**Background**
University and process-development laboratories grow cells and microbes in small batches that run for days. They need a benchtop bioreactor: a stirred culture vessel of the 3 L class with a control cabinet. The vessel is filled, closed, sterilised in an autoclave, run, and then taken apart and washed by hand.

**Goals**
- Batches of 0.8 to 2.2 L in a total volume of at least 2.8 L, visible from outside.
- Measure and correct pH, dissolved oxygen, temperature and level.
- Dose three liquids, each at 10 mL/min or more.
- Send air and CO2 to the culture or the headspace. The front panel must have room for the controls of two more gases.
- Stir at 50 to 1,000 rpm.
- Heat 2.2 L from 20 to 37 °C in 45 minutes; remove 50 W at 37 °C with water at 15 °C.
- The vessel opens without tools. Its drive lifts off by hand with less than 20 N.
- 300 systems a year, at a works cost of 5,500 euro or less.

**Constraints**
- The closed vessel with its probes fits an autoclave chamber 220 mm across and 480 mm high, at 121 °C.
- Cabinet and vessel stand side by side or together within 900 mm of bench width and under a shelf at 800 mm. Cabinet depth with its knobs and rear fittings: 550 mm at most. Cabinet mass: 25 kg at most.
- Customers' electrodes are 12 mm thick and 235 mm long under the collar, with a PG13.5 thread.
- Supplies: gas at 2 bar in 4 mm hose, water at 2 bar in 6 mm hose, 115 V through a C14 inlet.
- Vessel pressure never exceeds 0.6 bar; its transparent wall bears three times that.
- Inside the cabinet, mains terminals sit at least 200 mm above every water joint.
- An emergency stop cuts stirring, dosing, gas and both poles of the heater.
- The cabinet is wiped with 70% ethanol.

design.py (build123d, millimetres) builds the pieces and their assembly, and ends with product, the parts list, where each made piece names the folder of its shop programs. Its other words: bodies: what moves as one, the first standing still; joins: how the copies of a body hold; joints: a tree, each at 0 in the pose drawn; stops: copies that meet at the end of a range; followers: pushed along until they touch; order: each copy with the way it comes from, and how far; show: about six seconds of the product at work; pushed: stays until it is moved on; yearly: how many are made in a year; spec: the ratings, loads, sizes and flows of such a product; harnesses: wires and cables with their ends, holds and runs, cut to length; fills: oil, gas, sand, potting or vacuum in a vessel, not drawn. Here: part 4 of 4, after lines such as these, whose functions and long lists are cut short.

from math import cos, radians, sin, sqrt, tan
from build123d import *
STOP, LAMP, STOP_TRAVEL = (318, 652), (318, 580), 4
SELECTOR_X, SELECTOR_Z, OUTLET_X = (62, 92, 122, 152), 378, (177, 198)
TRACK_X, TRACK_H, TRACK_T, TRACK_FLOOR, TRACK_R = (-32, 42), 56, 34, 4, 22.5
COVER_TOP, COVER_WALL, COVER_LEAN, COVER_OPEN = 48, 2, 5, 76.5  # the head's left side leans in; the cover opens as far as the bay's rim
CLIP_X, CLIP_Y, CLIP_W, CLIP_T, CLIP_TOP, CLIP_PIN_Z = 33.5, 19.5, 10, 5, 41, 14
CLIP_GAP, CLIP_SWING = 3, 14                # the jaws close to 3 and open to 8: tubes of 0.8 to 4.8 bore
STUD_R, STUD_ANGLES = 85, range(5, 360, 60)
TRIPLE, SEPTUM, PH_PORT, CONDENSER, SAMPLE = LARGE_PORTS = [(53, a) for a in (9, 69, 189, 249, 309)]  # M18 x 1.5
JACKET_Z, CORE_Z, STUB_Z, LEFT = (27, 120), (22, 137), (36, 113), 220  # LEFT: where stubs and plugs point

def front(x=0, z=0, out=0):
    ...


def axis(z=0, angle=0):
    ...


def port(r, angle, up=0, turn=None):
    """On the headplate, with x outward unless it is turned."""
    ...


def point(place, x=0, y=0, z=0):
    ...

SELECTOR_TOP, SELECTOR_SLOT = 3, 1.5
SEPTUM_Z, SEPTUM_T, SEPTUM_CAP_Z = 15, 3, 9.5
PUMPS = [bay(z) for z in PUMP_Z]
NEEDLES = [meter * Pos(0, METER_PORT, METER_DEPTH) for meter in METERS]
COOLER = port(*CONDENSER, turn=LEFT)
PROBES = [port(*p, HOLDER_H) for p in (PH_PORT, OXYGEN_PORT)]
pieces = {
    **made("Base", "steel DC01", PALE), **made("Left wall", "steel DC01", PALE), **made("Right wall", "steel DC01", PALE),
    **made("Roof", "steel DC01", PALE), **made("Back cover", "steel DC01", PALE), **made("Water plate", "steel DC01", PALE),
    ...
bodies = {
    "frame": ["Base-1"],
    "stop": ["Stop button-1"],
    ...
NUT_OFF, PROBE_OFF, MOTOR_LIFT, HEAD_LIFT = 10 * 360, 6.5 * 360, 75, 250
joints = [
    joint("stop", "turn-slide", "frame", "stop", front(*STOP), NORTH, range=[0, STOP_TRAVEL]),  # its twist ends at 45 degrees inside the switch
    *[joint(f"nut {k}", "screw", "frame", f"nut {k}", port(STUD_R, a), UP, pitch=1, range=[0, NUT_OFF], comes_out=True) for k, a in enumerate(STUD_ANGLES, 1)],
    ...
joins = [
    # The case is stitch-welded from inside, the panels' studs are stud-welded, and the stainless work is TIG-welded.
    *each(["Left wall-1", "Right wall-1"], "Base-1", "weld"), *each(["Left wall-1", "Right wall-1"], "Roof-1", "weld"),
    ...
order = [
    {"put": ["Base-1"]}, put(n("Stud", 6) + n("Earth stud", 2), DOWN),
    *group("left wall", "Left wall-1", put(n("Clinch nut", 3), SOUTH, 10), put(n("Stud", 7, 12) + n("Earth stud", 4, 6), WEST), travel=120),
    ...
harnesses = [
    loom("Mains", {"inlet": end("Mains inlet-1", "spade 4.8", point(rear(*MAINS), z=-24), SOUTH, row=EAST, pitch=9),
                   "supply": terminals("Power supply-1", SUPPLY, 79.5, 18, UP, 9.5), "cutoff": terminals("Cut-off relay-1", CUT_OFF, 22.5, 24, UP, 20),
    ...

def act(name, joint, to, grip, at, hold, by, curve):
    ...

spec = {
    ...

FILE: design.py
    "acts": [
        act("press the emergency stop", "stop.slide", STOP_TRAVEL, "Stop button-1", point(front(*STOP, 37)), "Base-1", ["Stop switch-1"],
            [[0, 5], [2.5, 25], [3, 10], [STOP_TRAVEL, 20]]),
        act("twist the stop free", "stop.turn", 45, "Stop button-1", point(front(*STOP, 30)), "Base-1", ["Stop switch-1"], [[0, 40], [40, 120], [45, 90]]),
        act("lift the motor", "motor lift", MOTOR_LIFT, "Motor-1", point(axis(455)), "Stand ring-1", ["weight"], [[0, 16], [MOTOR_LIFT, 16]]),
        act("undo a headplate nut", "nut 6", NUT_OFF, "Knurled nut-6", point(port(STUD_R, STUD_ANGLES[5], 7)), "Stand ring-1",
            [["Main O-ring-1", "Vessel-1"], ["Knurled nut-6", "Headplate-1"]], [[0, 500], [140, 200], [290, 5], [NUT_OFF, 5]]),
        act("lift the headplate", "head lift", HEAD_LIFT, "Bearing housing-1", point(axis(305)), "Stand ring-1", ["weight"], [[0, 54], [HEAD_LIFT, 54]]),
        act("unscrew a probe", "probe", PROBE_OFF, "Oxygen probe-1", point(PROBES[1], z=25), "Stand ring-1",
            [["Probe O-ring-2", "Oxygen probe-1"]], [[0, 400], [130, 25], [PROBE_OFF, 20]]),
        {"act": "hose on barb", "mate": "silicone hose 5 x 10", "at": point(COOLER, 33, 0, STUB_Z[1]), "hold": "Condenser jacket-1", "by": ["Water stub-2"],
         "from": 0, "to": 14, "curve": [[0, 0], [5, 22], [14, 35]], "source": "worked"},
        {"act": "needle through the septum", "mate": "needle 21 G", "at": point(port(*SEPTUM, SEPTUM_Z + SEPTUM_T)), "hold": "Stand ring-1", "by": ["Septum-1"],
         "from": 0, "to": 10, "curve": [[0, 0], [2, 4], [4, 1.5], [10, 1.5]], "source": "worked"},
        act("open a pump cover", "cover 1", COVER_OPEN, "Pump cover-1", point(PUMPS[0], TRACK_X[1], 0, (TRACK_T + COVER_TOP) / 2), "Base-1",
            ["Pump track-1"], [[0, 0], [1, 6], [4, 0.4], [COVER_OPEN, 0.4]]),
        act("pull back a tube clip", "clip 1", CLIP_SWING, "Tube clip-1", point(PUMPS[0], CLIP_X, CLIP_Y + CLIP_T / 2, CLIP_TOP - 3), "Base-1",
            ["Pump track-1"], [[0, 4], [CLIP_SWING, 6]]),
        act("turn a gas selector with a screwdriver", "selector 1", 180, "Selector-1", point(front(SELECTOR_X[0], SELECTOR_Z, SELECTOR_TOP)), "Base-1",
            [["Plug O-ring-1", "Selector block-1"], ["Seat O-ring-1", "Selector-1"]], [[0, 360], [10, 330], [180, 330]]),
        act("open a gas needle", "needle 1", 720, "Needle knob-1", point(NEEDLES[0], z=37), "Base-1", ["Needle valve-1"], [[0, 35], [20, 30], [720, 30]]),
    ],
}

product = {
    "name": "Benchtop bioreactor with control cabinet",
    "yearly": 300,
    "pieces": pieces, "bodies": bodies, "joins": joins, "joints": joints, "order": order, "harnesses": harnesses, "spec": spec,
    "followers": [{"joint": "stir", "between": ["Cross pin-1", "Fork-1"], "pushed": True}],
    "stops": [{"joint": f"cover {k}", "at": at, "between": [f"Pump cover-{k}", other]} for k in (1, 2, 3) for at, other in ((0, f"Pump track-{k}"), (COVER_OPEN, "Pump bay-1"))]
    + [{"joint": f"clip {k}", "at": 0, "between": [f"Tube clip-{k}", f"Clip pin-{k}"]} for k in range(1, 7)]
    + [{"joint": "motor lift", "at": 0, "between": ["Motor stud-1", "Coupling ring-1"]}],
    "fills": [{"in": "Vessel-1", "of": "water", "litres": 2.4}],
    "show": [{"move": {"cover 1": COVER_OPEN}, "seconds": 0.8}, {"move": {"cover 1": 0, "needle 1": 360, "selector 4": 180}, "seconds": 1},
             {"light": True, "seconds": 0.5},
             {"move": {"drive": 1080, "pump 1": 360, "pump 2": 360, "pump 3": 360}, "seconds": 3, "steady": True},
             {"move": {"stop.slide": STOP_TRAVEL}, "seconds": 0.5}],
}
